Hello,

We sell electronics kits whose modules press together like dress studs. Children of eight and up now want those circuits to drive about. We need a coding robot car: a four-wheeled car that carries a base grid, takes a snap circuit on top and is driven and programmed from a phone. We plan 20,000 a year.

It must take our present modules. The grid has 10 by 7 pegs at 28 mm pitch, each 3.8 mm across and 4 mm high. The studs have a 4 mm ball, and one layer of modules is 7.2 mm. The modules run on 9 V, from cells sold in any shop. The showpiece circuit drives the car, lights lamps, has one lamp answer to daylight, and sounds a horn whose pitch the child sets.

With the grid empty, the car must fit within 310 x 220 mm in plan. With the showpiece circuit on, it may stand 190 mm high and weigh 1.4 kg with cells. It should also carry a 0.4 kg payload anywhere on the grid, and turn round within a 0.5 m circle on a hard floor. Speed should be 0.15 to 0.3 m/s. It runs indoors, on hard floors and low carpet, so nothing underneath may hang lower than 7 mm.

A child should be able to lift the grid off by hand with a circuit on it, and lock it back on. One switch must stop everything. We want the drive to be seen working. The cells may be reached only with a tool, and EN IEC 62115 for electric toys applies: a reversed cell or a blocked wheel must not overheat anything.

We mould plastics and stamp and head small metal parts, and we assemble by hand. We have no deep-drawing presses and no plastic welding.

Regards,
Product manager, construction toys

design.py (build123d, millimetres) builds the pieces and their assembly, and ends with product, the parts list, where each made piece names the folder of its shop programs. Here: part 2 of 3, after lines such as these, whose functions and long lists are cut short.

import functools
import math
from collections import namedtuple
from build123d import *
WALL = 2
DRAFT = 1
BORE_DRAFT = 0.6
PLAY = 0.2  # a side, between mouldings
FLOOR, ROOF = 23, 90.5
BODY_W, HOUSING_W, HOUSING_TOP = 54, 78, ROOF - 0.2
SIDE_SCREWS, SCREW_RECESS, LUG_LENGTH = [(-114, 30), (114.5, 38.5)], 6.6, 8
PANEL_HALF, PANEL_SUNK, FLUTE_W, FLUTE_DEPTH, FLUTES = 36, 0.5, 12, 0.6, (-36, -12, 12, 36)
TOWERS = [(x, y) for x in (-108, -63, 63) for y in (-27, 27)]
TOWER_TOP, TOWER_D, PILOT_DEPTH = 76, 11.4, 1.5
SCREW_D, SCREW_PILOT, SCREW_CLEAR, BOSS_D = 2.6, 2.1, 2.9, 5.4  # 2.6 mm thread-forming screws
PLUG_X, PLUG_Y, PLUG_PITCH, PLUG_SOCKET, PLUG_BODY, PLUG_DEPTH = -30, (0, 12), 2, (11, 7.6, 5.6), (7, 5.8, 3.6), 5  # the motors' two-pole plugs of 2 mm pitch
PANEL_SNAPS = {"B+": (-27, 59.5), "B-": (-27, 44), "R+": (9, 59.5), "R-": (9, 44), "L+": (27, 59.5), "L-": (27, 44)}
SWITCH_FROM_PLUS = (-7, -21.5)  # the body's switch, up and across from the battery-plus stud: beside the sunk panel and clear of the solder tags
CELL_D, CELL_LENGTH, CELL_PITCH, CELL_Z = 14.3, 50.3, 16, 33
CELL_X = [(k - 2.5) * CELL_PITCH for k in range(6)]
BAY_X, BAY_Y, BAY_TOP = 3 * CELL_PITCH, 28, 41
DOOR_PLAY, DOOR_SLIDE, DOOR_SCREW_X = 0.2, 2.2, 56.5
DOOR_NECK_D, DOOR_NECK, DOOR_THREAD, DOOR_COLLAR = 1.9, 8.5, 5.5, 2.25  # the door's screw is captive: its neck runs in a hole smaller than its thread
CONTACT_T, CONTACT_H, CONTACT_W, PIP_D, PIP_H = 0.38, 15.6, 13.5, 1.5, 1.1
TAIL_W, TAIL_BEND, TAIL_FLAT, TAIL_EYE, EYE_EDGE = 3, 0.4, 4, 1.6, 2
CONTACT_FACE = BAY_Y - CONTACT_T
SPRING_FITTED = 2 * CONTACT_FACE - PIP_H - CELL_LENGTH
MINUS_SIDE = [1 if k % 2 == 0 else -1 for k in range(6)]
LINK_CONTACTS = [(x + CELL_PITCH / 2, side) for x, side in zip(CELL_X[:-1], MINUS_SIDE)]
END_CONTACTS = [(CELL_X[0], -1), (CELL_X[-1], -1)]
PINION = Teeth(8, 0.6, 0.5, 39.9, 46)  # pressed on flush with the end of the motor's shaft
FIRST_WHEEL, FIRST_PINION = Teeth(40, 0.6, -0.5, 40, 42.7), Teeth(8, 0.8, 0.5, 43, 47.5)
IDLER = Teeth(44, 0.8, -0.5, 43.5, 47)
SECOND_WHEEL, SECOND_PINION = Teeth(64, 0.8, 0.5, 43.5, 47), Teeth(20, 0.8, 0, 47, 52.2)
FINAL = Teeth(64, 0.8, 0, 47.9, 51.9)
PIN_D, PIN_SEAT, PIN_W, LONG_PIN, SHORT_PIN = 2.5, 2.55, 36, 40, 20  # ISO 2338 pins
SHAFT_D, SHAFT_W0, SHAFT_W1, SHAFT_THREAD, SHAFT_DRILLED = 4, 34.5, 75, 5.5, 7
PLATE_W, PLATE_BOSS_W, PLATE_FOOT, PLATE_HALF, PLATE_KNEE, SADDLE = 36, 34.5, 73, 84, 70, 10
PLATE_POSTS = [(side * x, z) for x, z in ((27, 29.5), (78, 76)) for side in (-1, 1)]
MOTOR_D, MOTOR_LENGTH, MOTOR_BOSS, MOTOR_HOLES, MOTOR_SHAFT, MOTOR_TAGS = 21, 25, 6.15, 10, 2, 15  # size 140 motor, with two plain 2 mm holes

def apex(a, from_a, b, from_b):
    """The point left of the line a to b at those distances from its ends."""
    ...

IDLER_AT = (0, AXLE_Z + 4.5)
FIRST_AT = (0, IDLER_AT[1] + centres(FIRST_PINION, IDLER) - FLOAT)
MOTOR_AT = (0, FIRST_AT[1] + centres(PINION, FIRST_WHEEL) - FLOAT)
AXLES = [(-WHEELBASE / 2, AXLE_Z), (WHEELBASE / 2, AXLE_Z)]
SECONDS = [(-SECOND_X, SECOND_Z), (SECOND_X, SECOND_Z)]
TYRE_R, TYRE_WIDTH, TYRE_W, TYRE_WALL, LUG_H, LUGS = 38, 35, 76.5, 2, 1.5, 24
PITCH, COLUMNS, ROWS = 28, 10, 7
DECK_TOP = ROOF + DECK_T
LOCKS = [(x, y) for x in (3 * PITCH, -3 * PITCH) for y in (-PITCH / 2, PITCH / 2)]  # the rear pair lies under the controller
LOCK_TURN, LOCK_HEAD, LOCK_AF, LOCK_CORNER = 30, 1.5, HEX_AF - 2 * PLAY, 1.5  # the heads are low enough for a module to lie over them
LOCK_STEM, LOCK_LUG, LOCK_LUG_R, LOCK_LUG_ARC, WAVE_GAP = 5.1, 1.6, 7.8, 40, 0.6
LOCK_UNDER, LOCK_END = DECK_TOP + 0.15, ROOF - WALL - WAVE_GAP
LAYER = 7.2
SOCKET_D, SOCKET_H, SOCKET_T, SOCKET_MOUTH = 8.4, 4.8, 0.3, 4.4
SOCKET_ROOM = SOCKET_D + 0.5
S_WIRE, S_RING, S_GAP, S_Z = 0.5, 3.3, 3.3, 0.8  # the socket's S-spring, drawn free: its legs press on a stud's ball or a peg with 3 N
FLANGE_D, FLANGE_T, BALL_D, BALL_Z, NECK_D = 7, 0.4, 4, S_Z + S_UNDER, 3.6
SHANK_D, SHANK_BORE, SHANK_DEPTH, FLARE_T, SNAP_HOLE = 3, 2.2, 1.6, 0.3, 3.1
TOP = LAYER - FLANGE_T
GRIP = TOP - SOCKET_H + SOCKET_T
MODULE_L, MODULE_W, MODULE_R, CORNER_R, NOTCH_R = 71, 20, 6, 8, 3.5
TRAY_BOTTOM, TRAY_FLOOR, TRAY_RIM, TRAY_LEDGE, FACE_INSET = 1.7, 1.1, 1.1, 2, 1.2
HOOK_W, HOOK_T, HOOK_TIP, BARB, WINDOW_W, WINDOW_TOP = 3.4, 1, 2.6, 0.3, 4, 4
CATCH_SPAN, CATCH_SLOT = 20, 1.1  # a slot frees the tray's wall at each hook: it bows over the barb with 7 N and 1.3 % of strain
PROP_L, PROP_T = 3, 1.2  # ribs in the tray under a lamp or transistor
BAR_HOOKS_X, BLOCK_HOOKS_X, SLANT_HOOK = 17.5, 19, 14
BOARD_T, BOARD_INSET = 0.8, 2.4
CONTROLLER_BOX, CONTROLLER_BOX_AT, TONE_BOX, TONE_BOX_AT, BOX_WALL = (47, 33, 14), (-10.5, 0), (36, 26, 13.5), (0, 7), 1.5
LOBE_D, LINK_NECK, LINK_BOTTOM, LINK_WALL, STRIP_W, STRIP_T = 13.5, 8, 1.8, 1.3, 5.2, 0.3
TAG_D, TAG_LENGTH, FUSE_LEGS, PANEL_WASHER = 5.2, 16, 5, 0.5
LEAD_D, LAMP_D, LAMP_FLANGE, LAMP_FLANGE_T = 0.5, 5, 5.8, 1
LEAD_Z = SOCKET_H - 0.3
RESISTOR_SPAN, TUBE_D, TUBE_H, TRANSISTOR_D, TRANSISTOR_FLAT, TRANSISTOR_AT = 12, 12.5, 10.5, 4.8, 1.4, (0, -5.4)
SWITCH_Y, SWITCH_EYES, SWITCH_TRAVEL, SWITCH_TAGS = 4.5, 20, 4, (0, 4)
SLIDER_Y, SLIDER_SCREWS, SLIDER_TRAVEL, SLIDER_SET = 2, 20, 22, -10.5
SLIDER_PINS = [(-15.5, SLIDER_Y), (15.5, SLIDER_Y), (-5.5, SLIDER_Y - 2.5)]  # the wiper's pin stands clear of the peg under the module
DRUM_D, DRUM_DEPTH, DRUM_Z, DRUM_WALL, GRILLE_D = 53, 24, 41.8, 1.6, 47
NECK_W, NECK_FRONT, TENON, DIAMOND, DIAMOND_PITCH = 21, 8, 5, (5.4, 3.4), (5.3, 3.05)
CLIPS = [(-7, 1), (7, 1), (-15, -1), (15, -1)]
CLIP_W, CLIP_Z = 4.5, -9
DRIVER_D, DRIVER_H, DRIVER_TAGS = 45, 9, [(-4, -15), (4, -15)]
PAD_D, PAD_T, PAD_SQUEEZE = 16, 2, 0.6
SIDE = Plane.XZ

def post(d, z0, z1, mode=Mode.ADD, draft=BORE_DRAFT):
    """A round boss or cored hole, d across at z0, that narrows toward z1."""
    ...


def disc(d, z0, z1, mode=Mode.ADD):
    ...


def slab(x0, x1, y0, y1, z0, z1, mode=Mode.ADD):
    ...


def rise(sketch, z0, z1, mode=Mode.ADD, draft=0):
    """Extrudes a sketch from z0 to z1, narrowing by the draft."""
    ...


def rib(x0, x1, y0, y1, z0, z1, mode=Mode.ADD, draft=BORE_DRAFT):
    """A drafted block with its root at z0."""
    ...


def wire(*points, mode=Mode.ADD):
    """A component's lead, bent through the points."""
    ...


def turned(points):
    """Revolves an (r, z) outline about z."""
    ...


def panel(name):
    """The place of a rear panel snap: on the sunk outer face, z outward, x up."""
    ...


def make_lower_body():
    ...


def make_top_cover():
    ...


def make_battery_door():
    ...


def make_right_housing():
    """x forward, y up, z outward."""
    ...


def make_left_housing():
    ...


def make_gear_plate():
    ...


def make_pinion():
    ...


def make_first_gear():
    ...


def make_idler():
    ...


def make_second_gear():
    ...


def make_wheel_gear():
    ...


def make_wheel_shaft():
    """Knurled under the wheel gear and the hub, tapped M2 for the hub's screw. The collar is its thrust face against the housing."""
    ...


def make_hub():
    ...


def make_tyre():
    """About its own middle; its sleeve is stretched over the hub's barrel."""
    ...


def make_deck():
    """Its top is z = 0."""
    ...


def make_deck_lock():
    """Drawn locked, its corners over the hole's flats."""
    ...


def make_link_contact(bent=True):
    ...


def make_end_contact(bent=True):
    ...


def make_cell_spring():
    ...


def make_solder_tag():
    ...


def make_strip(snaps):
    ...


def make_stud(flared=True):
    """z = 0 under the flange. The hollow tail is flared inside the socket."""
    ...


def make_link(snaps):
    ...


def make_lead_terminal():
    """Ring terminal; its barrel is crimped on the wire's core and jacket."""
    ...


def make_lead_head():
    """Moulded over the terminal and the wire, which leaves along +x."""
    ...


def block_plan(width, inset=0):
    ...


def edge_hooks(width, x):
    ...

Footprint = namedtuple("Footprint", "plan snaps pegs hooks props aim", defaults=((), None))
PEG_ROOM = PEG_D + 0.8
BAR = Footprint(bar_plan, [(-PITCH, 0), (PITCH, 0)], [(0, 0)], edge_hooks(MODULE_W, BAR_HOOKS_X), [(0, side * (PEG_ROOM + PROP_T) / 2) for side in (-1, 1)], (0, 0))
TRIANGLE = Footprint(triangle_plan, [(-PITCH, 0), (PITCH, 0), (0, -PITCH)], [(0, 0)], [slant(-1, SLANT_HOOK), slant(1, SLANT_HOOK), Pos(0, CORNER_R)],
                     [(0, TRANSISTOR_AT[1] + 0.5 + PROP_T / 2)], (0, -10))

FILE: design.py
SQUARE = Footprint(functools.partial(block_plan, MODULE_L), [(i * PITCH, j * PITCH) for i, j in ((-1, -1), (0, -1), (1, -1), (1, 0), (1, 1), (0, 1), (-1, 1))],
                   [(-PITCH, 0), (0, 0)], edge_hooks(MODULE_L, BLOCK_HOOKS_X))
OBLONG = Footprint(functools.partial(block_plan, MODULE_L - PITCH), [(i * PITCH, j * PITCH / 2) for i, j in ((-1, -1), (0, -1), (1, -1), (1, 1), (-1, 1))],
                   [(0, PITCH / 2)], edge_hooks(MODULE_L - PITCH, BLOCK_HOOKS_X))


def tags(foot):
    """The place of the solder tag under each snap."""
    return [Location((x, y), math.degrees(math.atan2(foot.aim[1] - y, foot.aim[0] - x))) for x, y in foot.snaps] if foot.aim else []


def eyes(foot):
    return [tuple((place * Pos(TAG_LENGTH, 0)).position)[:2] for place in tags(foot)]


def catch_slots(foot):
    """They part the wall from the floor and the ledge, so that it springs as a beam between their ends."""
    with BuildSketch() as s:
        with Locations(*foot.hooks):
            Rectangle(CATCH_SPAN, 8)
        add(foot.plan(TRAY_RIM), mode=Mode.INTERSECT)
        add(foot.plan(TRAY_RIM + CATCH_SLOT), mode=Mode.SUBTRACT)
    return s.sketch


def tray(foot):
    floor = TRAY_BOTTOM + TRAY_FLOOR
    with BuildPart() as p:
        rise(foot.plan(), TOP, TRAY_BOTTOM, draft=BORE_DRAFT)
        chamfer(p.edges().group_by(Axis.Z)[0], 0.4)
        rise(foot.plan(TRAY_RIM), SOCKET_H, TOP, Mode.SUBTRACT, -BORE_DRAFT)
        rise(foot.plan(TRAY_LEDGE), SOCKET_H, floor, Mode.SUBTRACT, BORE_DRAFT)
        with Locations(*foot.snaps):
            disc(SOCKET_ROOM, TRAY_BOTTOM, floor, Mode.SUBTRACT)
        with Locations(*foot.pegs):  # room for the grid's pegs
            disc(PEG_ROOM - 0.1, TRAY_BOTTOM, floor, Mode.SUBTRACT)
        for x, y in foot.props:
            slab(x - PROP_L / 2, x + PROP_L / 2, y - PROP_T / 2, y + PROP_T / 2, floor, SOCKET_H)
        rise(catch_slots(foot), TRAY_BOTTOM, SOCKET_H, Mode.SUBTRACT)
        with Locations(*foot.hooks):
            slab(-WINDOW_W / 2, WINDOW_W / 2, -TRAY_LEDGE - 0.5, 1, TRAY_BOTTOM, WINDOW_TOP, Mode.SUBTRACT)
            slab(-WINDOW_W / 2, WINDOW_W / 2, -TRAY_LEDGE - 0.5, -TRAY_RIM, WINDOW_TOP, SOCKET_H, Mode.SUBTRACT)
    return p.part


def face_plate(foot):
    """The plate, hooks, rivet holes and tag seats that all faces share. The hooks are stiff: the tray's wall gives."""
    rise(foot.plan(FACE_INSET), SOCKET_H, TOP)
    with BuildSketch() as seat:
        SlotCenterPoint((TAG_LENGTH / 2, 0), (TAG_LENGTH, 0), TAG_D + PLAY)
    for place in tags(foot):
        rise(place * seat.sketch, SOCKET_H, SOCKET_H + STRIP_T, Mode.SUBTRACT)
    outer, inner, barb, catch = -FACE_INSET, -FACE_INSET - HOOK_T, BARB - TRAY_RIM, WINDOW_TOP - PLAY
    with BuildSketch(Plane.YZ) as section:
        Polygon((inner, HOOK_TIP), (outer, HOOK_TIP), (barb, catch - 0.4), (barb, catch), (outer, catch), (outer, SOCKET_H), (inner, SOCKET_H), align=None)
    for place in foot.hooks:
        extrude(place * section.sketch, amount=HOOK_W / 2, both=True)
    with Locations(*foot.snaps):
        disc(SNAP_HOLE, SOCKET_H, TOP, Mode.SUBTRACT)


@functools.cache
def make_bar_tray():
    return tray(BAR)


@functools.cache
def make_triangle_tray():
    return tray(TRIANGLE)


@functools.cache
def make_controller_tray():
    return tray(SQUARE)


@functools.cache
def make_tone_tray():
    return tray(OBLONG)


@functools.cache
def make_resistor_face():
    with BuildPart() as p:
        face_plate(BAR)
        with BuildSketch() as window:
            SlotOverall(RESISTOR_SPAN + 1, 1)
            RectangleRounded(7, 2.6, 0.4)
        rise(window.sketch, SOCKET_H, TOP, Mode.SUBTRACT)
    return p.part


def lamp_seat():
    """The lamp's flange is shut in between this counterbore and the tray's ribs."""
    disc(LAMP_D + 0.15, SOCKET_H, TOP, Mode.SUBTRACT)
    disc(LAMP_FLANGE + PLAY, SOCKET_H, SOCKET_H + LAMP_FLANGE_T, Mode.SUBTRACT)


@functools.cache
def make_lamp_face():
    with BuildPart() as p:
        face_plate(BAR)
        lamp_seat()
    return p.part


@functools.cache
def make_sensor_face():
    with BuildPart() as p:
        face_plate(BAR)
        post(TUBE_D, TOP, TOP + TUBE_H)
        post(TUBE_D - 2.6, TOP + TUBE_H, TOP, Mode.SUBTRACT)
        lamp_seat()
    return p.part


def switch_holes(spare=0):
    """For a slide switch's tags and rivets in a 2 mm wall, cut that much beyond its faces."""
    with Locations((0, SWITCH_Y)):
        slab(-5.5, 5.5, -1.5, 1.5, SOCKET_H - spare, TOP + spare, Mode.SUBTRACT)
        with GridLocations(SWITCH_EYES, 0, 2, 1):
            disc(2.1, SOCKET_H - spare, TOP + spare, Mode.SUBTRACT)


@functools.cache
def make_switch_face():
    with BuildPart() as p:
        face_plate(BAR)
        switch_holes()
    return p.part


@functools.cache
def make_slider_face():
    with BuildPart() as p:
        face_plate(TRIANGLE)
        with Locations(*SLIDER_PINS):
            disc(1.8, SOCKET_H, TOP, Mode.SUBTRACT)
        with Locations((0, SLIDER_Y)), GridLocations(SLIDER_SCREWS, 0, 2, 1):
            disc(2.2, SOCKET_H, TOP, Mode.SUBTRACT)
    return p.part


@functools.cache
def make_transistor_face():
    with BuildPart() as p:
        face_plate(TRIANGLE)
        with Locations(TRANSISTOR_AT):
            disc(TRANSISTOR_D + PLAY, SOCKET_H, TOP, Mode.SUBTRACT)
    return p.part


@functools.cache
def make_speaker_face():
    with BuildPart() as p:
        face_plate(BAR)
        slab(-NECK_W / 2 - 0.05, NECK_W / 2 + 0.05, -TENON - 0.05, TENON + 0.05, SOCKET_H, TOP, Mode.SUBTRACT)
    return p.part


def box_plan(box, at, inset=0):
    with BuildSketch() as s:
        with Locations(at):
            RectangleRounded(box[0] - 2 * inset, box[1] - 2 * inset, 2.5 - inset)
    return s.sketch


def cover(foot, box, at):
    """A face with a recess for a board, and a box over the board's parts."""
    with BuildPart() as p:
        face_plate(foot)
        rise(box_plan(box, at), TOP, TOP + box[2], draft=DRAFT)
        fillet(p.edges().group_by(Axis.Z)[-1], 1.2)
        rise(foot.plan(BOARD_INSET - 0.2), SOCKET_H, SOCKET_H + BOARD_T, Mode.SUBTRACT)
        rise(box_plan(box, at, BOX_WALL), SOCKET_H + BOARD_T, TOP + box[2] - BOX_WALL, Mode.SUBTRACT, DRAFT)
    return p.part


@functools.cache
def make_controller_cover():
    return cover(SQUARE, CONTROLLER_BOX, CONTROLLER_BOX_AT)


@functools.cache
def make_tone_cover():
    return cover(OBLONG, TONE_BOX, TONE_BOX_AT)


def board(foot):
    with BuildPart() as p:
        rise(foot.plan(BOARD_INSET), 0, BOARD_T)
        with Locations(*foot.snaps):
            disc(SNAP_HOLE, 0, BOARD_T, Mode.SUBTRACT)
    return p.part


@functools.cache
def make_controller_board():
    return board(SQUARE)


@functools.cache
def make_tone_board():
    return board(OBLONG)


# ---------------------------------------------------------------- speaker; z points out of the grille, y up

DRUM_FRONT, DRUM_BACK = DRUM_DEPTH / 2, -DRUM_DEPTH / 2
GRILLE_BACK = DRUM_FRONT - 0.6 - DRUM_WALL
DRUM_BORE, NECK_FOOT = DRUM_D - 2 * DRUM_WALL, TOP - DRUM_Z
BACK_INSIDE = DRUM_BACK + DRUM_WALL


@functools.cache
def make_speaker_drum():
    half = NECK_W / 2
    with BuildPart() as p:
        post(DRUM_D, DRUM_BACK, DRUM_FRONT)
        fillet(p.edges().group_by(Axis.Z)[-1], 1.2)
        rib(-half - 0.2, half + 0.2, NECK_FOOT, -DRUM_D / 2 + 4, DRUM_BACK, NECK_FRONT)
        slab(-half, half, NECK_FOOT - WALL + 2 * STRIP_T, NECK_FOOT + 1, -TENON, TENON)  # tenon in the face
        disc(GRILLE_D + 1, DRUM_FRONT - 0.6, DRUM_FRONT, Mode.SUBTRACT)
        post(DRUM_BORE, DRUM_BACK, GRILLE_BACK, Mode.SUBTRACT)
        rib(-half + DRUM_WALL, half - DRUM_WALL, NECK_FOOT - 2 * WALL, -DRUM_D / 2 + 5, DRUM_BACK, TENON - DRUM_WALL, Mode.SUBTRACT)
        rib(-half + DRUM_WALL, half - DRUM_WALL, NECK_FOOT + DRUM_WALL, -DRUM_D / 2 - 0.5, TENON - DRUM_WALL, NECK_FRONT - DRUM_WALL, Mode.SUBTRACT)
        with PolarLocations(DRIVER_D / 2 + 0.1, 6):  # ribs that centre the driver
            slab(0, 2.6, -0.6, 0.6, GRILLE_BACK - 3, GRILLE_BACK)
        with BuildSketch() as lattice:
            cells = [(i * DIAMOND_PITCH[0], j * DIAMOND_PITCH[1]) for i in range(-4, 5) for j in range(-7, 8) if (i + j) % 2]
            with Locations(*[c for c in cells if math.hypot(*c) < GRILLE_D / 2 - 1]):
                Polygon((-DIAMOND[0] / 2, 0), (0, -DIAMOND[1] / 2), (DIAMOND[0] / 2, 0), (0, DIAMOND[1] / 2), align=None)
            Circle(GRILLE_D / 2 - 1.1, mode=Mode.INTERSECT)
        rise(lattice.sketch, GRILLE_BACK, DRUM_FRONT, Mode.SUBTRACT)
        for x, way in CLIPS:
            slab(x - CLIP_W / 2, x + CLIP_W / 2, way * 15, way * DRUM_D / 2, CLIP_Z - 1, CLIP_Z + 1, Mode.SUBTRACT)
    return p.part


def clip_barbs():
    rim = DRUM_BORE / 2 - 0.15
    with BuildPart() as p:
        turned([(rim - 1.1, BACK_INSIDE), (rim, BACK_INSIDE), (rim, CLIP_Z - 0.95), (rim + 0.55, CLIP_Z - 0.95), (rim + 0.55, CLIP_Z - 0.5), (rim - 0.1, CLIP_Z + 0.9), (rim - 1.1, CLIP_Z + 0.9)])
        with BuildSketch() as lanes:
            with Locations(*[(x, way * DRUM_D / 2) for x, way in CLIPS]):
                Rectangle(CLIP_W - 0.6, DRUM_D / 2)
        extrude(lanes.sketch, amount=DRUM_DEPTH, both=True, mode=Mode.INTERSECT)
    return p.part


@functools.cache
def make_speaker_back():
    reach = GRILLE_BACK - DRIVER_H - PAD_T + PAD_SQUEEZE
    with BuildPart() as p:
        disc(DRUM_BORE - 0.3, DRUM_BACK, BACK_INSIDE)
        slab(-NECK_W / 2 + DRUM_WALL + 0.15, NECK_W / 2 - DRUM_WALL - 0.15, NECK_FOOT + 0.2, 0, DRUM_BACK, BACK_INSIDE)
        add(clip_barbs())
        post(14, BACK_INSIDE, reach)  # presses the driver onto the grille through its pad
        post(11.4, reach, BACK_INSIDE, Mode.SUBTRACT)
    return p.part


# ---------------------------------------------------------------- bought parts

def make_socket():
    """The press-stud socket's drawn cup, with a channel for the spring behind its rolled mouth."""
    r, mouth, half = SOCKET_D / 2, SOCKET_MOUTH / 2, S_WIRE / 2
    wall = r - SOCKET_T
    with BuildPart() as p:
        turned([(mouth + 0.3, 0), (r - 0.4, 0), (r, 0.4), (r, SOCKET_H), (SNAP_HOLE / 2, SOCKET_H), (SNAP_HOLE / 2, SOCKET_H - SOCKET_T), (wall, SOCKET_H - SOCKET_T),
                (wall, S_Z + half + SOCKET_T), (mouth, S_Z + half + SOCKET_T), (mouth, S_Z + half), (wall, S_Z + half), (wall, S_Z - half), (mouth, S_Z - half), (mouth, 0.3)])
    return p.part


def make_socket_spring():
    """The socket's S-spring of hard stainless wire: an open ring whose ends turn in as two legs. A ball spreads each by 0.35, at 0.7 % of strain."""
    leg = (S_GAP + S_WIRE) / 2
    knee = math.sqrt(S_RING**2 - leg**2)
    with BuildPart() as p:
        with BuildLine() as path:
            Line((-knee + 0.9, leg, S_Z), (knee, leg, S_Z))
            ThreePointArc((knee, leg, S_Z), (-S_RING, 0, S_Z), (knee, -leg, S_Z))
            Line((knee, -leg, S_Z), (-knee + 0.9, -leg, S_Z))
            fillet([v for v in path.vertices() if v.X > 0], 0.4)
        with BuildSketch(Plane.YZ.offset(-knee + 0.9)) as section:
            with Locations((leg, S_Z)):
                Circle(S_WIRE / 2)
        sweep(section.sketch, path.wire())
    return p.part


def make_tapping_screw(length, neck=0):
    d = SCREW_D
    shank = [(d / 2, -neck), (DOOR_NECK_D / 2, -neck), (DOOR_NECK_D / 2, 0)] if neck else [(d / 2, 0)]
    with BuildPart() as p:
        turned([(0, -length), (0.1 * d, -length), (d / 2, 0.8 * d - length), *shank, (0.95 * d, 0), (0.95 * d, 1.25), (0.63 * d, 2.16), (0, 2.16)])
        cross_recess(2.16, 2.8)
    return p.part


def make_m2_screw(length):
    with BuildPart() as p:
        turned([(0, -length), (0.76, -length), (1, 0.24 - length), (1, 0), (2, 0), (2, 0.72), (1.7, 1.25), (1.2, 1.6), (0, 1.6)])
        cross_recess(1.6, 2)
    return p.part


def cross_recess(top, size):
    with PolarLocations(0, 2, angular_range=180):
        slab(-size / 2, size / 2, -0.25, 0.25, top - 0.9, top, Mode.SUBTRACT)


def make_pin(length):
    with BuildPart() as p:
        disc(PIN_D, 0, length)
        chamfer(p.edges().filter_by(GeomType.CIRCLE), 0.25)
    return p.part


def make_washer(bore, outside, thickness):
    with BuildPart() as p:
        disc(outside, 0, thickness)
        disc(bore, 0, thickness, Mode.SUBTRACT)
    return p.part


def make_rivet():
    with BuildPart() as p:
        turned([(0, -3.6), (1.1, -3.25), (1.75, -2.4), (1, -2.4), (1, 0), (1.75, 0), (1.1, 0.85), (0, 1.2)])
    return p.part


def make_cell():
    r = CELL_D / 2
    with BuildPart() as p:
        turned([(0, 0), (r - 0.4, 0), (r, 0.5), (r, 48.6), (r - 0.4, 49.1), (2.55, 49.1), (2.55, CELL_LENGTH), (0, CELL_LENGTH)])
    return p.part


def make_motor():
    """Its front face is z = 0."""
    with BuildPart() as p:
        disc(MOTOR_D, -MOTOR_LENGTH, -3.3)
        disc(18.4, -3.3, 0)
        fillet(p.edges().filter_by(GeomType.CIRCLE).group_by(Axis.Z)[-1], 0.8)
        disc(MOTOR_BOSS, 0, 1.7)
        disc(6, -MOTOR_LENGTH - 2, -MOTOR_LENGTH)
        with GridLocations(MOTOR_TAGS, 0, 2, 1):
            slab(-0.15, 0.15, -1.4, 1.4, -MOTOR_LENGTH - 3, -MOTOR_LENGTH)
        with GridLocations(MOTOR_HOLES, 0, 2, 1):
            disc(2, -3, 0, Mode.SUBTRACT)
        disc(MOTOR_SHAFT + 0.04, -MOTOR_LENGTH - 2, 1.7, Mode.SUBTRACT)
        disc(13.6, -MOTOR_LENGTH + 2, -4, Mode.SUBTRACT)
    return p.part


def make_rotor():
    with BuildPart() as p:
        disc(MOTOR_SHAFT, -MOTOR_LENGTH - 3, 10)
        disc(13, -MOTOR_LENGTH + 8, -4.2)
        disc(5, -MOTOR_LENGTH + 2.2, -MOTOR_LENGTH + 8)
    return p.part


def make_capacitor():
    """Its legs reach the inner faces of the motor's tags."""
    z, reach = -MOTOR_LENGTH - 2.5, MOTOR_TAGS / 2 - 0.15 - LEAD_D / 2
    with BuildPart() as p:
        with Locations((0, -7, 0)):
            disc(5, z - 1.2, z + 1.2)
        for side in -1, 1:
            wire((side * 1.2, -6, z), (side * reach, -4, z), (side * reach, 1, z))
    return p.part


MOTOR_FUSE_END = (-FUSE_LEGS / 2, -MOTOR_D / 2 - 1.5, -MOTOR_LENGTH - 1)


def make_motor_fuse():
    """Resettable disc fuse in series with the motor. It lies against the can, so that it trips sooner as the motor warms."""
    x, y, z = MOTOR_FUSE_END
    middle, bend, tag = -MOTOR_LENGTH + 6, -MOTOR_LENGTH - 0.6, MOTOR_TAGS / 2 + 0.15 + LEAD_D / 2
    with BuildPart() as p:
        with Locations((0, y, middle)):
            Cylinder(3.7, 3, rotation=(90, 0, 0))
        wire((x, y, middle), (x, y, z))
        wire((-x, y, middle), (-x, y, bend), (tag, -4, bend), (tag, 1, bend))
    return p.part


def plug_nose(grow=0, mode=Mode.ADD):
    """The part of a plug that lies in its socket, with the rib that keys it. x = 0 is the socket's mouth."""
    half, high, middle = PLUG_BODY[1] / 2 + grow, PLUG_BODY[2] / 2 + grow, PLUG_SOCKET[2] / 2
    slab(-PLUG_DEPTH, 0, -half, half, middle - high, middle + high, mode)
    slab(-PLUG_DEPTH, 0, -0.8 - grow, 0.8 + grow, middle, PLUG_SOCKET[2], mode)


def make_motor_socket():
    with BuildPart() as p:
        slab(-PLUG_SOCKET[0], 0, -PLUG_SOCKET[1] / 2, PLUG_SOCKET[1] / 2, 0, PLUG_SOCKET[2])
        plug_nose(-0.01, Mode.SUBTRACT)
    return p.part


def make_motor_plug():
    with BuildPart() as p:
        plug_nose()
        slab(0, PLUG_BODY[0] - PLUG_DEPTH, -PLUG_BODY[1] / 2 - 0.5, PLUG_BODY[1] / 2 + 0.5, 0.6, PLUG_SOCKET[2] - 0.6)
    return p.part


def make_fuse():
    """Resettable disc fuse, standing clear of the roof; its first leg is bent to lie on the contact's tail."""
    with BuildPart() as p:
        with Locations((FUSE_LEGS / 2, 0, 8.5)):
            Cylinder(3.7, 3, rotation=(90, 0, 0))
        wire((0, 0, 7), (0, 0, 0), (0, -3.5, 0))
        wire((FUSE_LEGS, 0, 7), (FUSE_LEGS, 0, 2))
    return p.part


def soldered(*points):
    """The bead of solder that holds a lead's end under the eye of its tag."""
    with Locations(*points):
        disc(TAIL_EYE + 1, SOCKET_H - 0.7, SOCKET_H)


def make_resistor():
    z = TOP + 0.8
    with BuildPart() as p:
        with Locations((0, 0, z)):
            Cylinder(1.2, 6.4, rotation=(0, 90, 0))
        fillet(p.edges().filter_by(GeomType.CIRCLE), 0.6)
        for side, eye in zip((-1, 1), eyes(BAR)):
            wire((side * 3, 0, z), (side * RESISTOR_SPAN / 2, 0, z), (side * RESISTOR_SPAN / 2, 0, LEAD_Z), (*eye, LEAD_Z))
        soldered(*eyes(BAR))
    return p.part


def make_wiper_resistor():
    """In the tray, between the slide resistor's wiper and its snap: it keeps the track under 2 mA, of the 3.2 mA that it bears."""
    pin, eye = (Vector(*at, SOCKET_H - 1) for at in (SLIDER_PINS[2], eyes(TRIANGLE)[2]))
    with BuildPart() as p:
        with Locations(Plane((pin + eye) / 2, z_dir=eye - pin)):
            Cylinder(0.9, 3.4)
        wire(pin, eye)
        with Locations(SLIDER_PINS[2]):
            disc(2, pin.Z - 0.3, pin.Z + 0.3)
            disc(1.04, pin.Z - 0.3, pin.Z + 0.3, Mode.SUBTRACT)
        with Locations(eyes(TRIANGLE)[2]):
            disc(TAIL_EYE + 1, eye.Z - 0.4, SOCKET_H)
    return p.part


def make_lamp(height):
    """A 5 mm LED or phototransistor."""
    with BuildPart() as p:
        disc(LAMP_D, SOCKET_H, SOCKET_H + height)
        fillet(p.edges().group_by(Axis.Z)[-1], 2.4)
        disc(LAMP_FLANGE, SOCKET_H, SOCKET_H + LAMP_FLANGE_T)
        for side, eye in zip((-1, 1), eyes(BAR)):
            wire((side * 1.27, 0, SOCKET_H + 0.5), (side * 1.27, 0, LEAD_Z), (*eye, LEAD_Z))
        soldered(*eyes(BAR))
    return p.part


def make_transistor():
    """TO-92: each of its 12.7 mm legs reaches a tag."""
    y = TRANSISTOR_AT[1]
    with BuildPart() as p:
        with Locations(TRANSISTOR_AT):
            disc(TRANSISTOR_D, SOCKET_H, SOCKET_H + 4.6)
            slab(-3, 3, TRANSISTOR_FLAT, 3, SOCKET_H, SOCKET_H + 4.6, Mode.SUBTRACT)
        for x, eye in zip((-1.27, 1.27, 0), eyes(TRIANGLE)):
            wire((x, y, SOCKET_H + 0.5), (x, y, LEAD_Z), (*eye, LEAD_Z))
        soldered(*eyes(TRIANGLE))
    return p.part


def make_switch():
    with BuildPart() as p:
        with Locations((0, SWITCH_Y, TOP)):
            slab(-12.5, 12.5, -3, 3, 0, 0.4)
            slab(-7.5, 7.5, -3, 3, 0, 4.2)
            slab(-1.8 - SWITCH_TRAVEL / 2, 1.8 + SWITCH_TRAVEL / 2, -1.9, 1.9, 1, 4.2, Mode.SUBTRACT)
            with GridLocations(SWITCH_EYES, 0, 2, 1):
                disc(2.1, 0, 0.4, Mode.SUBTRACT)
            for x in SWITCH_TAGS:
                slab(x - 0.2, x + 0.2, -0.9, 0.9, -3.8, 0)
    return p.part


def make_switch_knob():
    with BuildPart() as p:
        with Locations((SWITCH_TRAVEL / 2, SWITCH_Y, TOP)):
            slab(-1.8, 1.8, -1.8, 1.8, 1, 9.5)
        chamfer(p.edges().group_by(Axis.Z)[-1], 0.4)
    return p.part


def make_slider():
    with BuildPart() as p:
        with Locations((0, SLIDER_Y, TOP)):
            slab(-17.5, 17.5, -3.5, 3.5, 0, 7)
            slab(-2.2 - SLIDER_TRAVEL / 2, 2.2 + SLIDER_TRAVEL / 2, -1.2, 1.2, 3.5, 7, Mode.SUBTRACT)
            with GridLocations(SLIDER_SCREWS, 0, 2, 1):
                disc(2, 0, 3, Mode.SUBTRACT)
        with Locations(*SLIDER_PINS):
            disc(1, TOP - 3.8, TOP)
    return p.part


def make_slider_lever():
    with BuildPart() as p:
        with Locations((SLIDER_SET, SLIDER_Y, TOP)):
            slab(-2.2, 2.2, -1.1, 1.1, 3.5, 11.5)
        chamfer(p.edges().group_by(Axis.Z)[-1], 0.4)
    return p.part


def make_driver():
    r, front = DRIVER_D / 2, GRILLE_BACK
    with BuildPart() as p:
        turned([(0, front - DRIVER_H), (10, front - DRIVER_H), (10, front - 5.5), (r - 1.5, front - 2.5), (r, front - 2.5), (r, front), (r - 1.5, front), (r - 1.5, front - 1), (6, front - 3.5), (0, front - 2.5)])
        with Locations(*DRIVER_TAGS):
            slab(-1, 1, -0.2, 0.2, front - 7, front - 3.5)
    return p.part


def make_driver_pad():
    with BuildPart() as p:
        disc(PAD_D, GRILLE_BACK - DRIVER_H - PAD_T, GRILLE_BACK - DRIVER_H)
    return p.part


# ---------------------------------------------------------------- where things stand

RIGHT = SIDE.location
LEFT = Rot(0, 0, 180) * RIGHT
SIDES = {"right": RIGHT, "left": LEFT}


def meshed(a, at_a, turn_a, b, at_b):
    """The turn of gear b that sets a gap against the tooth of gear a."""
    line = math.degrees(math.atan2(at_b[1] - at_a[1], at_b[0] - at_a[0]))
    return line + 180 - 180 / b.count + (line - turn_a) * a.count / b.count


FIRST_TURN = meshed(IDLER, IDLER_AT, 0, FIRST_PINION, FIRST_AT)
PINION_TURN = meshed(FIRST_WHEEL, FIRST_AT, FIRST_TURN, PINION, MOTOR_AT)
SECOND_TURNS = [meshed(IDLER, IDLER_AT, 0, SECOND_WHEEL, at) for at in SECONDS]
FINAL_TURNS = [meshed(SECOND_PINION, at, turn, FINAL, axle) for at, turn, axle in zip(SECONDS, SECOND_TURNS, AXLES)]


def both_sides(points, w=0, turns=None, inward=False):
    """Places on the right side, then on the left."""
    return [side * Pos(*at, w) * Rot(180 * inward, 0, turn) for side in SIDES.values() for at, turn in zip(points, turns or [0] * len(points))]


def peg(column, row):
    return (column - (COLUMNS - 1) / 2) * PITCH, (row - (ROWS - 1) / 2) * PITCH


def on_grid(layer, at, turn=0):
    return Location((*at, DECK_TOP + (layer - 1) * LAYER), (0, 0, turn))


def between(layer, a, b):
    return on_grid(layer, ((a[0] + b[0]) / 2, (a[1] + b[1]) / 2), math.degrees(math.atan2(b[1] - a[1], b[0] - a[0])))


# top: the face, carrier or head; under: the strip, board or terminal that its studs also rivet; part: the component soldered to its tags
Module = namedtuple("Module", "top place snaps tray under part tags", defaults=(None, None, None, ()))
COUNT = {1: "One", 2: "Two", 3: "Three", 4: "Four", 5: "Five", 6: "Six"}


def link(layer, a, b):
    n = round(math.dist(a, b) / PITCH) + 1
    snaps = [((k - (n - 1) / 2) * PITCH, 0) for k in range(n)]
    return Module(f"{COUNT[n]}-snap link", between(layer, a, b), snaps, under=f"{COUNT[n]}-snap strip" if n > 1 else None)


def bar(top, layer, a, b, part=None, tray="Bar tray"):
    return Module(top, between(layer, a, b), BAR.snaps, tray, part=part, tags=tags(BAR))


def triangle(top, place, part):
    return Module(top, place, TRIANGLE.snaps, "Triangle tray", part=part, tags=tags(TRIANGLE))


def head(colour, place):
    return Module(f"{colour} lead head", place, [(0, 0)], under="Lead terminal")


def on_panel(name, turn, layer=1):
    return panel(name) * Location((0, 0, FLANGE_T + (layer - 1) * LAYER), (0, 0, turn))


FAR_TIP = apex(peg(1, 6), 5 * PITCH, peg(7, 6), 4 * PITCH)
CIRCUIT = {
    # layer 1
    "controller": Module("Controller cover", on_grid(1, peg(1, 3)), SQUARE.snaps, "Controller tray", "Controller board"),
    "tone": Module("Tone cover", on_grid(1, peg(5, 5.5)), OBLONG.snaps, "Tone tray", "Tone board"),
    "transistor": triangle("Transistor face", on_grid(1, peg(8, 6), -90), "Transistor"),
    "near resistor": bar("Resistor face", 1, peg(1, 0), peg(3, 0), "Resistor"),
    "middle resistor": bar("Resistor face", 1, peg(4, 3), peg(6, 3), "Resistor"),
    "sensor": bar("Sensor face", 1, peg(4, 4), peg(6, 4), "Phototransistor", "Clear tray"),
    "link a": link(1, peg(5, 0), peg(5, 1)),
    "link b": link(1, peg(5, 2), peg(6, 2)),
    "link c": link(1, peg(1, 6), FAR_TIP),
    "supply": head("Orange", on_grid(1, peg(0, 0), 180)),
    "speaker return": head("Black", on_grid(1, peg(2, 6), 225)),
    "output 1": head("Blue", on_grid(1, peg(1, 1), 180)),
    "lamp return": head("Black", on_grid(1, peg(3, 1), 150)),
    "pitch source": head("Black", on_grid(1, peg(4, 2), 120)),
    "collector supply": head("Red", on_grid(1, peg(2, 5), 45)),
    # under the transistor's snap that overhangs the grid
    "collector": head("Red", on_grid(0, peg(8, 7), 185)),
    # layer 2
    "switch": bar("Switch face", 2, peg(0, 0), peg(0, 2)),
    "white lamp": bar("Black lamp face", 2, peg(3, 0), peg(5, 0), "White LED"),
    "slider": triangle("Slider face", on_grid(2, peg(3, 2)), "Wiper resistor"),
    "red lamp": bar("Orange lamp face", 2, peg(2, 3), peg(4, 3), "Red LED"),

    "yellow lamp": bar("Orange lamp face", 2, peg(2, 4), peg(4, 4), "Yellow LED"),
    "far resistor": bar("Resistor face", 2, peg(1, 4), peg(1, 6), "Resistor"),
    "speaker": bar("Speaker face", 2, peg(2, 6), peg(4, 6)),
    "link d": link(2, peg(1, 0), peg(1, 2)),
    "link e": link(2, peg(5, 1), peg(5, 2)),
    "link f": link(2, peg(6, 2), peg(6, 3)),
    "link g": link(2, peg(6, 4), peg(6, 5)),
    "link h": link(2, peg(7, 6), FAR_TIP),
    "spacer a": link(2, peg(5, 5), peg(5, 5)),
    "spacer b": link(2, peg(8, 5), peg(8, 5)),
    "return": head("Black", on_grid(2, peg(0, 4), 180)),
    "tone supply": head("Red", on_grid(2, peg(2, 5), 140)),
    "pitch": head("Black", on_grid(2, peg(6, 6), 110)),
    # layer 3
    "colour lamp": bar("Olive lamp face", 3, peg(6, 5), peg(8, 5), "Colour LED"),
    "link i": link(3, peg(3, 1), peg(5, 1)),
    "link j": link(3, peg(2, 5), peg(5, 5)),
    "link k": link(3, peg(6, 3), peg(6, 4)),
    "switched": head("Red", on_grid(3, peg(0, 2), 180)),
    "return jumper": head("Black", on_grid(3, peg(0, 4), 150)),
    "output 2": head("Yellow", on_grid(3, peg(2, 3), 240)),
    "output 3": head("White", on_grid(3, peg(2, 4), 150)),
    "output 4": head("Green", on_grid(3, peg(1, 4), 135)),
    # rear panel
    "B+": head("Orange", on_panel("B+", -25)),
    "B-": head("Black", on_panel("B-", 75)),
    "B- second": head("Black", on_panel("B-", -35, 2)),
    "R+": head("Blue", on_panel("R+", -20)),
    "R-": head("Yellow", on_panel("R-", -125)),
    "L+": head("White", on_panel("L+", 70)),
    "L-": head("Green", on_panel("L-", 90)),
}
SNAPS = [(key, m.place * Pos(*at)) for key, m in CIRCUIT.items() for at in m.snaps]
TAGS = [(key, m.place * at * Pos(0, 0, SOCKET_H)) for key, m in CIRCUIT.items() for at in m.tags]
SPEAKER = CIRCUIT["speaker"].place * Pos(0, 0, DRUM_Z) * Rot(90, 0, 0)
SWITCH, SLIDER = CIRCUIT["switch"].place, CIRCUIT["slider"].place
BODY_SWITCH = panel("B+") * Pos(SWITCH_FROM_PLUS[0], SWITCH_FROM_PLUS[1] - SWITCH_Y, PANEL_SUNK - TOP)
SWITCHES = [SWITCH, BODY_SWITCH]


def holding(piece):
    return [key for key, m in CIRCUIT.items() if piece in (m.top, m.tray, m.under, m.part)]


def places(piece, z=0):
    return [CIRCUIT[key].place * Pos(0, 0, z) for key in holding(piece)]


def tag_place(name):
    """Behind the rear panel. A wave washer keeps the tag off the plastic and pressed on the stud's flare."""
    return panel(name) * Location((0, 0, -GRIP), (0, 0, 90 if PANEL_SNAPS[name][0] > PITCH / 2 else -90))


def bay_wall(x, side):
    """A place on an end wall of the bay, z into the bay."""
    return Location(Plane((x, side * BAY_Y, CELL_Z), x_dir=(side, 0, 0), z_dir=(0, -side, 0)))


TAIL_Y, TAIL_Z = TAIL_BEND + TAIL_FLAT - CONTACT_FACE, BAY_TOP + WALL + CONTACT_T
FUSE_AT = Pos(CELL_X[0] + 1.1, TAIL_Y, TAIL_Z + LEAD_D / 2)
PLUGS = [Pos(PLUG_X, y, BAY_TOP + WALL) for y in PLUG_Y]


def spot(place, *at):
    return [round(v, 3) for v in (place * Pos(*at)).position]


def way(place, *direction):
    return [round(v, 5) for v in (place * Pos(*direction)).position - place.position]


if __name__ == "__main__":
    stud, socket, socket_spring, lead_head, bar_tray, lamp_face = make_stud(), make_socket(), make_socket_spring(), make_lead_head(), make_bar_tray(), make_lamp_face()
    screw, lock_screw, m2_short, m2_long = make_tapping_screw(8), make_tapping_screw(6), make_m2_screw(4), make_m2_screw(6)
    motor, rotor, capacitor, cell, rivet = make_motor(), make_rotor(), make_capacitor(), make_cell(), make_rivet()
    long_pin, short_pin, resistor, lamp = make_pin(LONG_PIN), make_pin(SHORT_PIN), make_resistor(), make_lamp(8.6)
    wave_washer, lock_washer = make_washer(5.3, 9, WAVE_GAP + 0.2), make_washer(3.2, 9, 0.8)  # the wave washer has two waves and presses with 25 N
    panel_washer, terminal, motor_fuse = make_washer(3.2, 7, PANEL_WASHER), make_lead_terminal(), make_motor_fuse()  # the panel's wave washers are drawn pressed flat
    up = Rot(180, 0, 0)
    assembly = Compound(children=[
        Location() * make_lower_body(),  # Lower body-1
        Location() * make_top_cover(),  # Top cover-1
        Location() * make_battery_door(),  # Battery door-1
        RIGHT * make_right_housing(),  # Right housing-1
        LEFT * make_left_housing(),  # Left housing-1
        *[side * make_gear_plate() for side in SIDES.values()],  # Gear plate
        *[at * motor for at in both_sides([MOTOR_AT], PLATE_W)],  # Motor
        *[at * rotor for at in both_sides([MOTOR_AT], PLATE_W)],  # Motor rotor
        *[at * capacitor for at in both_sides([MOTOR_AT], PLATE_W)],  # Capacitor
        *[at * motor_fuse for at in both_sides([MOTOR_AT], PLATE_W)],  # Motor fuse
        *[at * make_motor_socket() for at in PLUGS],  # Motor socket
        *[at * make_motor_plug() for at in PLUGS],  # Motor plug
        *[at * make_pinion() for at in both_sides([MOTOR_AT], turns=[PINION_TURN])],  # Pinion
        *[at * make_first_gear() for at in both_sides([FIRST_AT], turns=[FIRST_TURN])],  # First gear
        *[at * make_idler() for at in both_sides([IDLER_AT])],  # Idler
        *[at * make_second_gear() for at in both_sides(SECONDS, turns=SECOND_TURNS)],  # Second gear
        *[at * make_wheel_gear() for at in both_sides(AXLES, turns=FINAL_TURNS)],  # Wheel gear
        *[at * long_pin for at in both_sides([IDLER_AT, FIRST_AT], PIN_W)],  # Long pin
        *[at * short_pin for at in both_sides(SECONDS, PIN_W)],  # Short pin
        *[at * make_wheel_shaft() for at in both_sides(AXLES)],  # Wheel shaft
        *[at * make_hub() for at in both_sides(AXLES)],  # Hub
        *[at * make_tyre() for at in both_sides(AXLES, TYRE_W)],  # Tyre
        *[at * m2_long for at in both_sides(AXLES, SHAFT_W1 + WALL)],  # Wheel screw
        *[at * screw for at in both_sides(PLATE_POSTS, PLATE_W, inward=True)],  # Plate screw
        *[Location((x, side * (BODY_W + WALL), z), (-side * 90, 0, 0)) * screw for side in (-1, 1) for x, z in SIDE_SCREWS],  # Side screw
        *[Pos(*at, TOWER_TOP - WALL) * up * screw for at in TOWERS],  # Cover screw
        Pos(DOOR_SCREW_X, 0, FLOOR) * up * make_tapping_screw(DOOR_NECK + DOOR_THREAD, DOOR_NECK),  # Door screw-1
        *[bay_wall(*at) * make_link_contact() for at in LINK_CONTACTS],  # Link contact
        *[bay_wall(*at) * make_end_contact() for at in END_CONTACTS],  # End contact
        *[bay_wall(x, side) * Pos(0, 0, CONTACT_T) * make_cell_spring() for x, side in zip(CELL_X, MINUS_SIDE)],  # Cell spring
        *[bay_wall(x, side) * Pos(0, 0, CONTACT_T + SPRING_FITTED) * cell for x, side in zip(CELL_X, MINUS_SIDE)],  # Cell
        FUSE_AT * make_fuse(),  # Fuse-1
        *[at * make_solder_tag() for at in [place for _, place in TAGS] + [tag_place(name) for name in PANEL_SNAPS]],  # Solder tag
        *[tag_place(name) * Pos(0, 0, STRIP_T) * panel_washer for name in PANEL_SNAPS],  # Panel washer
        Pos(0, 0, DECK_TOP) * make_deck(),  # Deck-1
        *[Pos(*at) * make_deck_lock() for at in LOCKS],  # Deck lock
        *[Pos(*at, LOCK_END) * wave_washer for at in LOCKS],  # Wave washer
        *[Pos(*at, LOCK_END) * up * lock_washer for at in LOCKS],  # Lock washer
        *[Pos(*at, LOCK_END - 0.8) * up * lock_screw for at in LOCKS],  # Lock screw
        *[at * stud for at in [place * Pos(0, 0, TOP) for _, place in SNAPS] + [panel(name) for name in PANEL_SNAPS]],  # Stud
        *[at * socket for _, at in SNAPS],  # Socket
        *[at * socket_spring for _, at in SNAPS],  # Socket spring
        *[at * make_link(1) for at in places("One-snap link")],  # One-snap link
        *[at * make_link(2) for at in places("Two-snap link")],  # Two-snap link
        *[at * make_link(3) for at in places("Three-snap link")],  # Three-snap link
        *[at * make_link(4) for at in places("Four-snap link")],  # Four-snap link
        *[at * make_link(5) for at in places("Five-snap link")],  # Five-snap link
        *[at * make_link(6) for at in places("Six-snap link")],  # Six-snap link
        *[at * make_strip(2) for at in places("Two-snap strip", SOCKET_H)],  # Two-snap strip
        *[at * make_strip(3) for at in places("Three-snap strip", SOCKET_H)],  # Three-snap strip
        *[at * make_strip(4) for at in places("Four-snap strip", SOCKET_H)],  # Four-snap strip
        *[at * make_strip(5) for at in places("Five-snap strip", SOCKET_H)],  # Five-snap strip
        *[at * make_strip(6) for at in places("Six-snap strip", SOCKET_H)],  # Six-snap strip
        *[at * lead_head for at in places("Orange lead head")],  # Orange lead head
        *[at * lead_head for at in places("Red lead head")],  # Red lead head
        *[at * lead_head for at in places("Black lead head")],  # Black lead head
        *[at * lead_head for at in places("Blue lead head")],  # Blue lead head
        *[at * lead_head for at in places("Green lead head")],  # Green lead head
        *[at * lead_head for at in places("Yellow lead head")],  # Yellow lead head
        *[at * lead_head for at in places("White lead head")],  # White lead head
        *[at * terminal for at in places("Lead terminal")],  # Lead terminal
        *[at * bar_tray for at in places("Bar tray")],  # Bar tray
        *[at * bar_tray for at in places("Clear tray")],  # Clear tray
        *[at * make_triangle_tray() for at in places("Triangle tray")],  # Triangle tray
        *[at * make_controller_tray() for at in places("Controller tray")],  # Controller tray
        *[at * make_tone_tray() for at in places("Tone tray")],  # Tone tray
        *[at * make_resistor_face() for at in places("Resistor face")],  # Resistor face
        *[at * lamp_face for at in places("Orange lamp face")],  # Orange lamp face
        *[at * lamp_face for at in places("Black lamp face")],  # Black lamp face
        *[at * lamp_face for at in places("Olive lamp face")],  # Olive lamp face
        *[at * make_sensor_face() for at in places("Sensor face")],  # Sensor face
        *[at * make_switch_face() for at in places("Switch face")],  # Switch face
        *[at * make_slider_face() for at in places("Slider face")],  # Slider face
        *[at * make_transistor_face() for at in places("Transistor face")],  # Transistor face
        *[at * make_speaker_face() for at in places("Speaker face")],  # Speaker face
        *[at * make_controller_cover() for at in places("Controller cover")],  # Controller cover
        *[at * make_tone_cover() for at in places("Tone cover")],  # Tone cover
        *[at * make_controller_board() for at in places("Controller board", SOCKET_H)],  # Controller board
        *[at * make_tone_board() for at in places("Tone board", SOCKET_H)],  # Tone board
        *[at * resistor for at in places("Resistor")],  # Resistor
        *[at * make_lamp(7) for at in places("White LED")],  # White LED
        *[at * lamp for at in places("Red LED")],  # Red LED
        *[at * lamp for at in places("Yellow LED")],  # Yellow LED
        *[at * lamp for at in places("Colour LED")],  # Colour LED
        *[at * make_lamp(7.5) for at in places("Phototransistor")],  # Phototransistor
        *[at * make_transistor() for at in places("Transistor")],  # Transistor
        *[at * make_switch() for at in SWITCHES],  # Switch
        *[at * make_switch_knob() for at in SWITCHES],  # Switch knob
        *[at * Pos(side * SWITCH_EYES / 2, SWITCH_Y, TOP + 0.4) * rivet for at in SWITCHES for side in (-1, 1)],  # Switch rivet
        SLIDER * make_slider(),  # Slide resistor-1
        SLIDER * make_slider_lever(),  # Slider lever-1
        *[SLIDER * Pos(side * SLIDER_SCREWS / 2, SLIDER_Y, SOCKET_H) * up * m2_short for side in (-1, 1)],  # Slider screw
        SLIDER * make_wiper_resistor(),  # Wiper resistor-1
        SPEAKER * make_speaker_drum(),  # Speaker drum-1
        SPEAKER * make_speaker_back(),  # Speaker back-1
        SPEAKER * make_driver(),  # Speaker driver-1
        SPEAKER * make_driver_pad(),  # Driver pad-1
    ])

    # ------------------------------------------------------------ pieces

    def made(folder, material, finish, **more):
        return {"folder": folder, "material": material, "finish": finish, **more}

    def bought(name, finish, material, grams, **more):
        return {"bought": name, "finish": finish, "material": material, "grams": grams, **more}

    def m2_holes(points, z0, z1):
        return [{"male": False, "d": 2, "pitch": 0.4, "from": [*at, z0], "to": [*at, z1]} for at in points]

    def each(piece, count):
        return [f"{piece}-{k + 1}" for k in range(count)]

    SMOKE, GREY, RED, ORANGE, WHITE = "#3a332e clear plastic", "#c9c7c0 plastic", "#d81e14 plastic", "#f5941e plastic", "#ecebee plastic"
    BLUE, GREEN, BLACK, DARK_RED, CHARCOAL = "#1a2a8c plastic", "#17633f plastic", "#1c1c1e plastic", "#7a1220 plastic", "#423c38 plastic"
    COLOURS = {"Orange": "#e0821a plastic", "Red": "#b8201c plastic", "Black": BLACK, "Blue": BLUE, "Green": GREEN, "Yellow": "#f5a623 plastic", "White": WHITE}
    MOTOR = "brushed DC motor, size 140, anisotropic ferrite magnets, 9 V 0.75 A stall, 8300 rpm, 6.5 mN m, knurled shaft"
    SOCKET = "press-stud socket with S-spring (spring clip) for a 4 mm ball, nickel-plated"
    SLIDE_SWITCH, SLIDE_RESISTOR = "slide switch SPST 30 V 2 A", "slide potentiometer 10 kOhm 0.1 W, 22 mm travel"
    pieces = {
        "Lower body": made("lower_body", "ABS", GREY),
        "Top cover": made("top_cover", "ABS", GREY),
        "Battery door": made("battery_door", "ABS", GREY),
        "Right housing": made("right_housing", "PC", SMOKE),
        "Left housing": made("left_housing", "PC", SMOKE),
        "Gear plate": made("gear_plate", "ABS", CHARCOAL),
        "Pinion": made("pinion", "acetal (POM)", WHITE),
        "First gear": made("first_gear", "acetal (POM)", CHARCOAL),
        "Idler": made("idler", "acetal (POM)", CHARCOAL),
        "Second gear": made("second_gear", "acetal (POM)", RED),
        "Wheel gear": made("wheel_gear", "acetal (POM)", RED),
        "Wheel shaft": made("wheel_shaft", "cold-heading steel C10C", "zinc steel", threads=m2_holes([(0, 0)], SHAFT_W1, SHAFT_W1 - SHAFT_THREAD)),
        "Hub": made("hub", "ABS", RED),
        "Tyre": made("tyre", "TPE", "#3a3532 plastic"),
        "Link contact": made("link_contact", "steel DC01", "nickel", set=True),
        "End contact": made("end_contact", "steel DC01", "nickel", set=True),
        "Cell spring": made("cell_spring", "spring steel", "nickel"),
        "Solder tag": made("solder_tag", "brass C260", "tin"),
        "Deck": made("deck", "PC", "#383432 smoked plastic"),  # this and the tyres let a little light through
        "Deck lock": made("deck_lock", "ABS", RED),
        "Stud": made("stud", "brass C260", "nickel", set=True),
        **{f"{word}-snap link": made(f"link_{n}", "ABS", BLUE) for n, word in COUNT.items()},
        **{f"{word}-snap strip": made(f"strip_{n}", "brass C260", "nickel") for n, word in COUNT.items() if n > 1},
        **{f"{colour} lead head": made("lead_head", "PVC", finish) for colour, finish in COLOURS.items()},
        "Bar tray": made("bar_tray", "ABS", WHITE),
        "Clear tray": made("clear_tray", "PC", "#c9b8d0 clear plastic"),
        "Triangle tray": made("triangle_tray", "ABS", WHITE),
        "Controller tray": made("controller_tray", "ABS", WHITE),
        "Tone tray": made("tone_tray", "ABS", WHITE),
        "Resistor face": made("resistor_face", "ABS", ORANGE),
        "Orange lamp face": made("lamp_face", "ABS", ORANGE),
        "Black lamp face": made("lamp_face", "ABS", "#2c2c30 plastic"),
        "Olive lamp face": made("lamp_face", "ABS", "#4a5238 plastic"),
        "Sensor face": made("sensor_face", "PC", "#c9b8d0 clear plastic"),
        "Switch face": made("switch_face", "ABS", GREEN),
        "Slider face": made("slider_face", "ABS", GREEN),
        "Transistor face": made("transistor_face", "ABS", DARK_RED),
        "Speaker face": made("speaker_face", "ABS", ORANGE),
        "Speaker drum": made("speaker_drum", "ABS", ORANGE),
        "Speaker back": made("speaker_back", "ABS", ORANGE),
        "Controller cover": made("controller_cover", "ABS", "#1596dc plastic"),
        "Tone cover": made("tone_cover", "ABS", DARK_RED),
        "Controller board": made("controller_board", "FR4", "green"),
        "Tone board": made("tone_board", "FR4", "green"),
        "Socket": bought(SOCKET, "nickel", "brass", 0.55),
        "Socket spring": bought(SOCKET, "steel", "stainless spring steel 301", 0.04, flexible=True),
        "Motor": bought(MOTOR, "zinc steel", "steel", 13),
        "Motor rotor": bought(MOTOR, "steel", "steel", 6),
        "Capacitor": bought("ceramic capacitor 100 nF 50 V", "#c8862a plastic", "ceramic", 0.2),
        "Fuse": bought("resettable PTC fuse 1.1 A 30 V", "#d8b828 plastic", "plastic", 0.4),
        "Motor fuse": bought("resettable PTC fuse 0.25 A 60 V", "#d8b828 plastic", "plastic", 0.3),
        "Motor socket": bought("keyed two-pole wire-to-wire socket, 2 mm pitch, 2 A 100 V", WHITE, "plastic", 0.3),
        "Motor plug": bought("keyed two-pole plug, 2 mm pitch, 2 A 100 V", WHITE, "plastic", 0.15),
        "Lead terminal": bought("crimp ring terminal for a 3 mm stud and 0.2 mm2 wire, tinned", "tin", "brass", 0.2),
        "Cell": {"bought": "CELL AA"},
        "Long pin": {"bought": f"ISO2338 {PIN_D}x{LONG_PIN}"},
        "Short pin": {"bought": f"ISO2338 {PIN_D}x{SHORT_PIN}"},
        **{name: {"bought": "TAPPING 2.6x8"} for name in ("Plate screw", "Side screw", "Cover screw")},
        "Door screw": bought("captive thread-forming screw 2.6 x 14, pan head, necked to 1.9", "zinc steel", "steel", 0.5,
                             threads=[{"male": True, "d": SCREW_D, "pitch": -1.17, "from": [0, 0, -DOOR_NECK], "to": [0, 0, -DOOR_NECK - DOOR_THREAD]}]),
        "Panel washer": {"bought": "DIN137 M3"},
        "Lock screw": {"bought": "TAPPING 2.6x6"},
        "Slider screw": {"bought": "ISO7045 M2x4"},  # this and the wheel screw have a nylon locking patch
        "Wheel screw": {"bought": "ISO7045 M2x6"},
        "Wave washer": bought("wave spring washer 5.3 x 9 x 0.2, free height 1.1, 50 N/mm", "steel", "spring steel", 0.07, flexible=True),
        "Lock washer": bought("large washer ISO 7093, 3.2 x 9 x 0.8", "zinc steel", "steel", 0.35),
        "Switch rivet": {"bought": "RIVET 2x2.4"},
        "Resistor": bought("axial resistor 330 Ohm 0.25 W", "#c9a878 plastic", "ceramic", 0.2),
        "Wiper resistor": bought("axial resistor 4.7 kOhm 0.125 W", "#c9a878 plastic", "ceramic", 0.1),
        "White LED": bought("white LED 5 mm low dome with built-in resistor, 9 V 15 mA", "#f4f4ff clear plastic", "plastic", 0.3),
        "Red LED": bought("red LED 5 mm with built-in resistor, 9 V 15 mA", "#ff8070 clear plastic", "plastic", 0.3),
        "Yellow LED": bought("yellow LED 5 mm with built-in resistor, 9 V 15 mA", "#f0d8c8 clear plastic", "plastic", 0.3),
        "Colour LED": bought("colour-changing LED 5 mm with built-in resistor, 9 V 20 mA", "clear", "plastic", 0.3),
        "Phototransistor": bought("phototransistor 5 mm 30 V 20 mA", BLACK, "plastic", 0.3),
        "Transistor": bought("transistor S8050 TO-92 25 V 0.5 A", BLACK, "plastic", 0.25),
        "Switch": bought(SLIDE_SWITCH, "nickel", "steel", 1.5),
        "Switch knob": bought(SLIDE_SWITCH, BLACK, "plastic", 0.2),
        "Slide resistor": bought(SLIDE_RESISTOR, "nickel", "steel", 4, threads=m2_holes([(side * SLIDER_SCREWS / 2, SLIDER_Y) for side in (-1, 1)], TOP, TOP + 3)),
        "Slider lever": bought(SLIDE_RESISTOR, BLACK, "plastic", 0.2),
        "Speaker driver": bought("loudspeaker 45 mm 32 Ohm 0.5 W", BLACK, "steel", 11),
        "Driver pad": bought(f"self-adhesive foam pad {PAD_D} x {PAD_T}", "black foam", "foam", 0.05),
    }

    # ------------------------------------------------------------ joins and order of assembly

    DOWN, UP = [0, 0, -1], [0, 0, 1]
    joins, order, bodies, joints, couples, drives = [], [], {"frame": ["Lower body-1"]}, [], [], []

    def put(copies, source=None, travel=20):
        return {"put": copies, **({"from": source, "travel": travel} if source else {})}

    def named(key, piece):
        return f"{piece}-{holding(piece).index(key) + 1}"

    def snaps_of(key, piece, among=SNAPS):
        return [f"{piece}-{k + 1}" for k, (owner, _) in enumerate(among) if owner == key]

    # the two drives
    for n, (side, frame) in enumerate(SIDES.items()):
        out, inward = way(frame, 0, 0, 1), way(frame, 0, 0, -1)
        one = lambda piece: f"{piece}-{n + 1}"
        some = lambda piece, count: [f"{piece}-{n * count + k + 1}" for k in range(count)]
        ends = ("rear", "front") if side == "right" else ("front", "rear")
        hinge = lambda name, at: {"name": name, "type": "hinge", "on": "frame", "moves": name, "at": spot(frame, *at, PLATE_W + 10), "axis": [0, 1, 0]}
        mesh = lambda follows, drive, own, other, pair: {"follows": f"{side} {follows}", "drive": f"{side} {drive}", "ratio": -other.count / own.count, "between": pair}
        bodies |= {f"{side} rotor": [one("Motor rotor"), one("Pinion")], f"{side} first gear": [one("First gear")], f"{side} idler": [one("Idler")]}
        joints += [hinge(f"{side} rotor", MOTOR_AT), hinge(f"{side} first gear", FIRST_AT), hinge(f"{side} idler", IDLER_AT)]
        joins += [[one("Motor"), one("Gear plate"), "snap"], [one("Pinion"), one("Motor rotor"), "press"], [one("Capacitor"), one("Motor"), "solder"],
                  [one("Motor fuse"), one("Motor"), "solder"], [one("Motor socket"), "Lower body-1", "glue"], [one("Motor plug"), one("Motor socket"), "press"]]
        for k, end in enumerate(ends):
            shaft, gear, hub, tyre, second = (some(piece, 2)[k] for piece in ("Wheel shaft", "Wheel gear", "Hub", "Tyre", "Second gear"))
            bodies |= {f"{side} {end} wheel": [shaft, gear, hub, tyre, some("Wheel screw", 2)[k]], f"{side} {end} second gear": [second]}
            joints += [hinge(f"{side} {end} wheel", AXLES[k]), hinge(f"{side} {end} second gear", SECONDS[k])]
            joins += [[gear, shaft, "press"], [hub, shaft, "press"], [tyre, hub, "press"]]
            order += [{"group": f"{side} {end} axle", "steps": [put([shaft]), put([gear], inward, 25)]},
                      {"group": f"{side} {end} rim", "steps": [put([hub]), put([tyre], inward, 40)]}]
            if end == "rear":
                couples += [mesh("rear second gear", "rear wheel", SECOND_PINION, FINAL, [second, gear]), mesh("idler", "rear second gear", IDLER, SECOND_WHEEL, [one("Idler"), second])]
            else:
                couples += [mesh("front second gear", "idler", SECOND_WHEEL, IDLER, [second, one("Idler")]), mesh("front wheel", "front second gear", FINAL, SECOND_PINION, [gear, second])]
        couples += [mesh("first gear", "idler", FIRST_PINION, IDLER, [one("First gear"), one("Idler")]), mesh("rotor", "first gear", PINION, FIRST_WHEEL, [one("Pinion"), one("First gear")])]
        drives.append({"joint": f"{side} rear wheel", "by": [one("Motor"), one("Motor rotor")], "rated": 0.12, "peak": 0.36, "speed": 365, "brake": False})  # 128:1 at 65 %; 0.52 A reach a stalled motor
        order += [{"group": f"{side} plate", "steps": [put([one("Gear plate")]), put([one("Motor"), one("Motor rotor")], inward, 35),
                                                       put([one("Pinion")], out), put([one("Motor fuse")], inward), put([one("Capacitor")], inward)]},
                  {"group": f"{side} drive", "steps": [put([f"{side.title()} housing-1"]), put(some("Long pin", 2) + some("Short pin", 2), inward, 45),
                                                       *[put([f"@{side} {end} axle"], inward, 45) for end in ends], put(some("Second gear", 2), inward, 25),
                                                       put([one("Idler")], inward, 25), put([one("First gear")], inward, 25), put([f"@{side} plate"], inward, 25), put(some("Plate screw", 4), inward),
                                                       # an anvil backs each shaft's inner end, open in the plate's boss, while its wheel is pressed on
                                                       *[put([f"@{side} {end} rim"], out, 45) for end in ends], put(some("Wheel screw", 2), out, 25)]}]

    # lower body with its rear panel and battery bay
    panel_studs = [f"Stud-{len(SNAPS) + k + 1}" for k in range(len(PANEL_SNAPS))]
    panel_tags = [f"Solder tag-{len(TAGS) + k + 1}" for k in range(len(PANEL_SNAPS))]
    contacts = each("Link contact", 5) + ["End contact-2"]
    joins += [[stud_copy, tag, "stake"] for stud_copy, tag in zip(panel_studs, panel_tags)]
    joins += [[spring, contact, "solder"] for spring, contact in zip(each("Cell spring", 6), contacts)] + [["Fuse-1", "End contact-1", "solder"]]
    joins += [[contact, "Lower body-1", "stake"] for contact in ["End contact-1", *contacts]]  # their tails are bent over, not peened
    order += [{"group": f"contact {k + 1}", "steps": [put([contact]), put([f"Cell spring-{k + 1}"], [0, -MINUS_SIDE[k], 0])]} for k, contact in enumerate(contacts)]

    # cover, grid and locks
    for k, at in enumerate(LOCKS, 1):
        bodies[f"lock {k}"] = [f"Deck lock-{k}", f"Lock washer-{k}", f"Lock screw-{k}"]
        joints.append({"name": f"lock {k}", "type": "hinge", "on": "frame", "moves": f"lock {k}", "at": [*at, ROOF], "axis": UP, "range": [0, LOCK_TURN], "holds_by": [f"Wave washer-{k}", f"Lock washer-{k}"]})
    joins.append(["Deck-1", "Top cover-1", "rests"])
    order.append({"group": "top", "steps": [put(["Top cover-1"]), put(["Deck-1"], UP), put(each("Deck lock", len(LOCKS)), UP),
                                            *[put(each(piece, len(LOCKS)), DOWN) for piece in ("Wave washer", "Lock washer", "Lock screw")]]})

    # modules, links and lead heads
    bodies |= {"switch": ["Switch knob-1"], "body switch": ["Switch knob-2"], "slider": ["Slider lever-1"]}
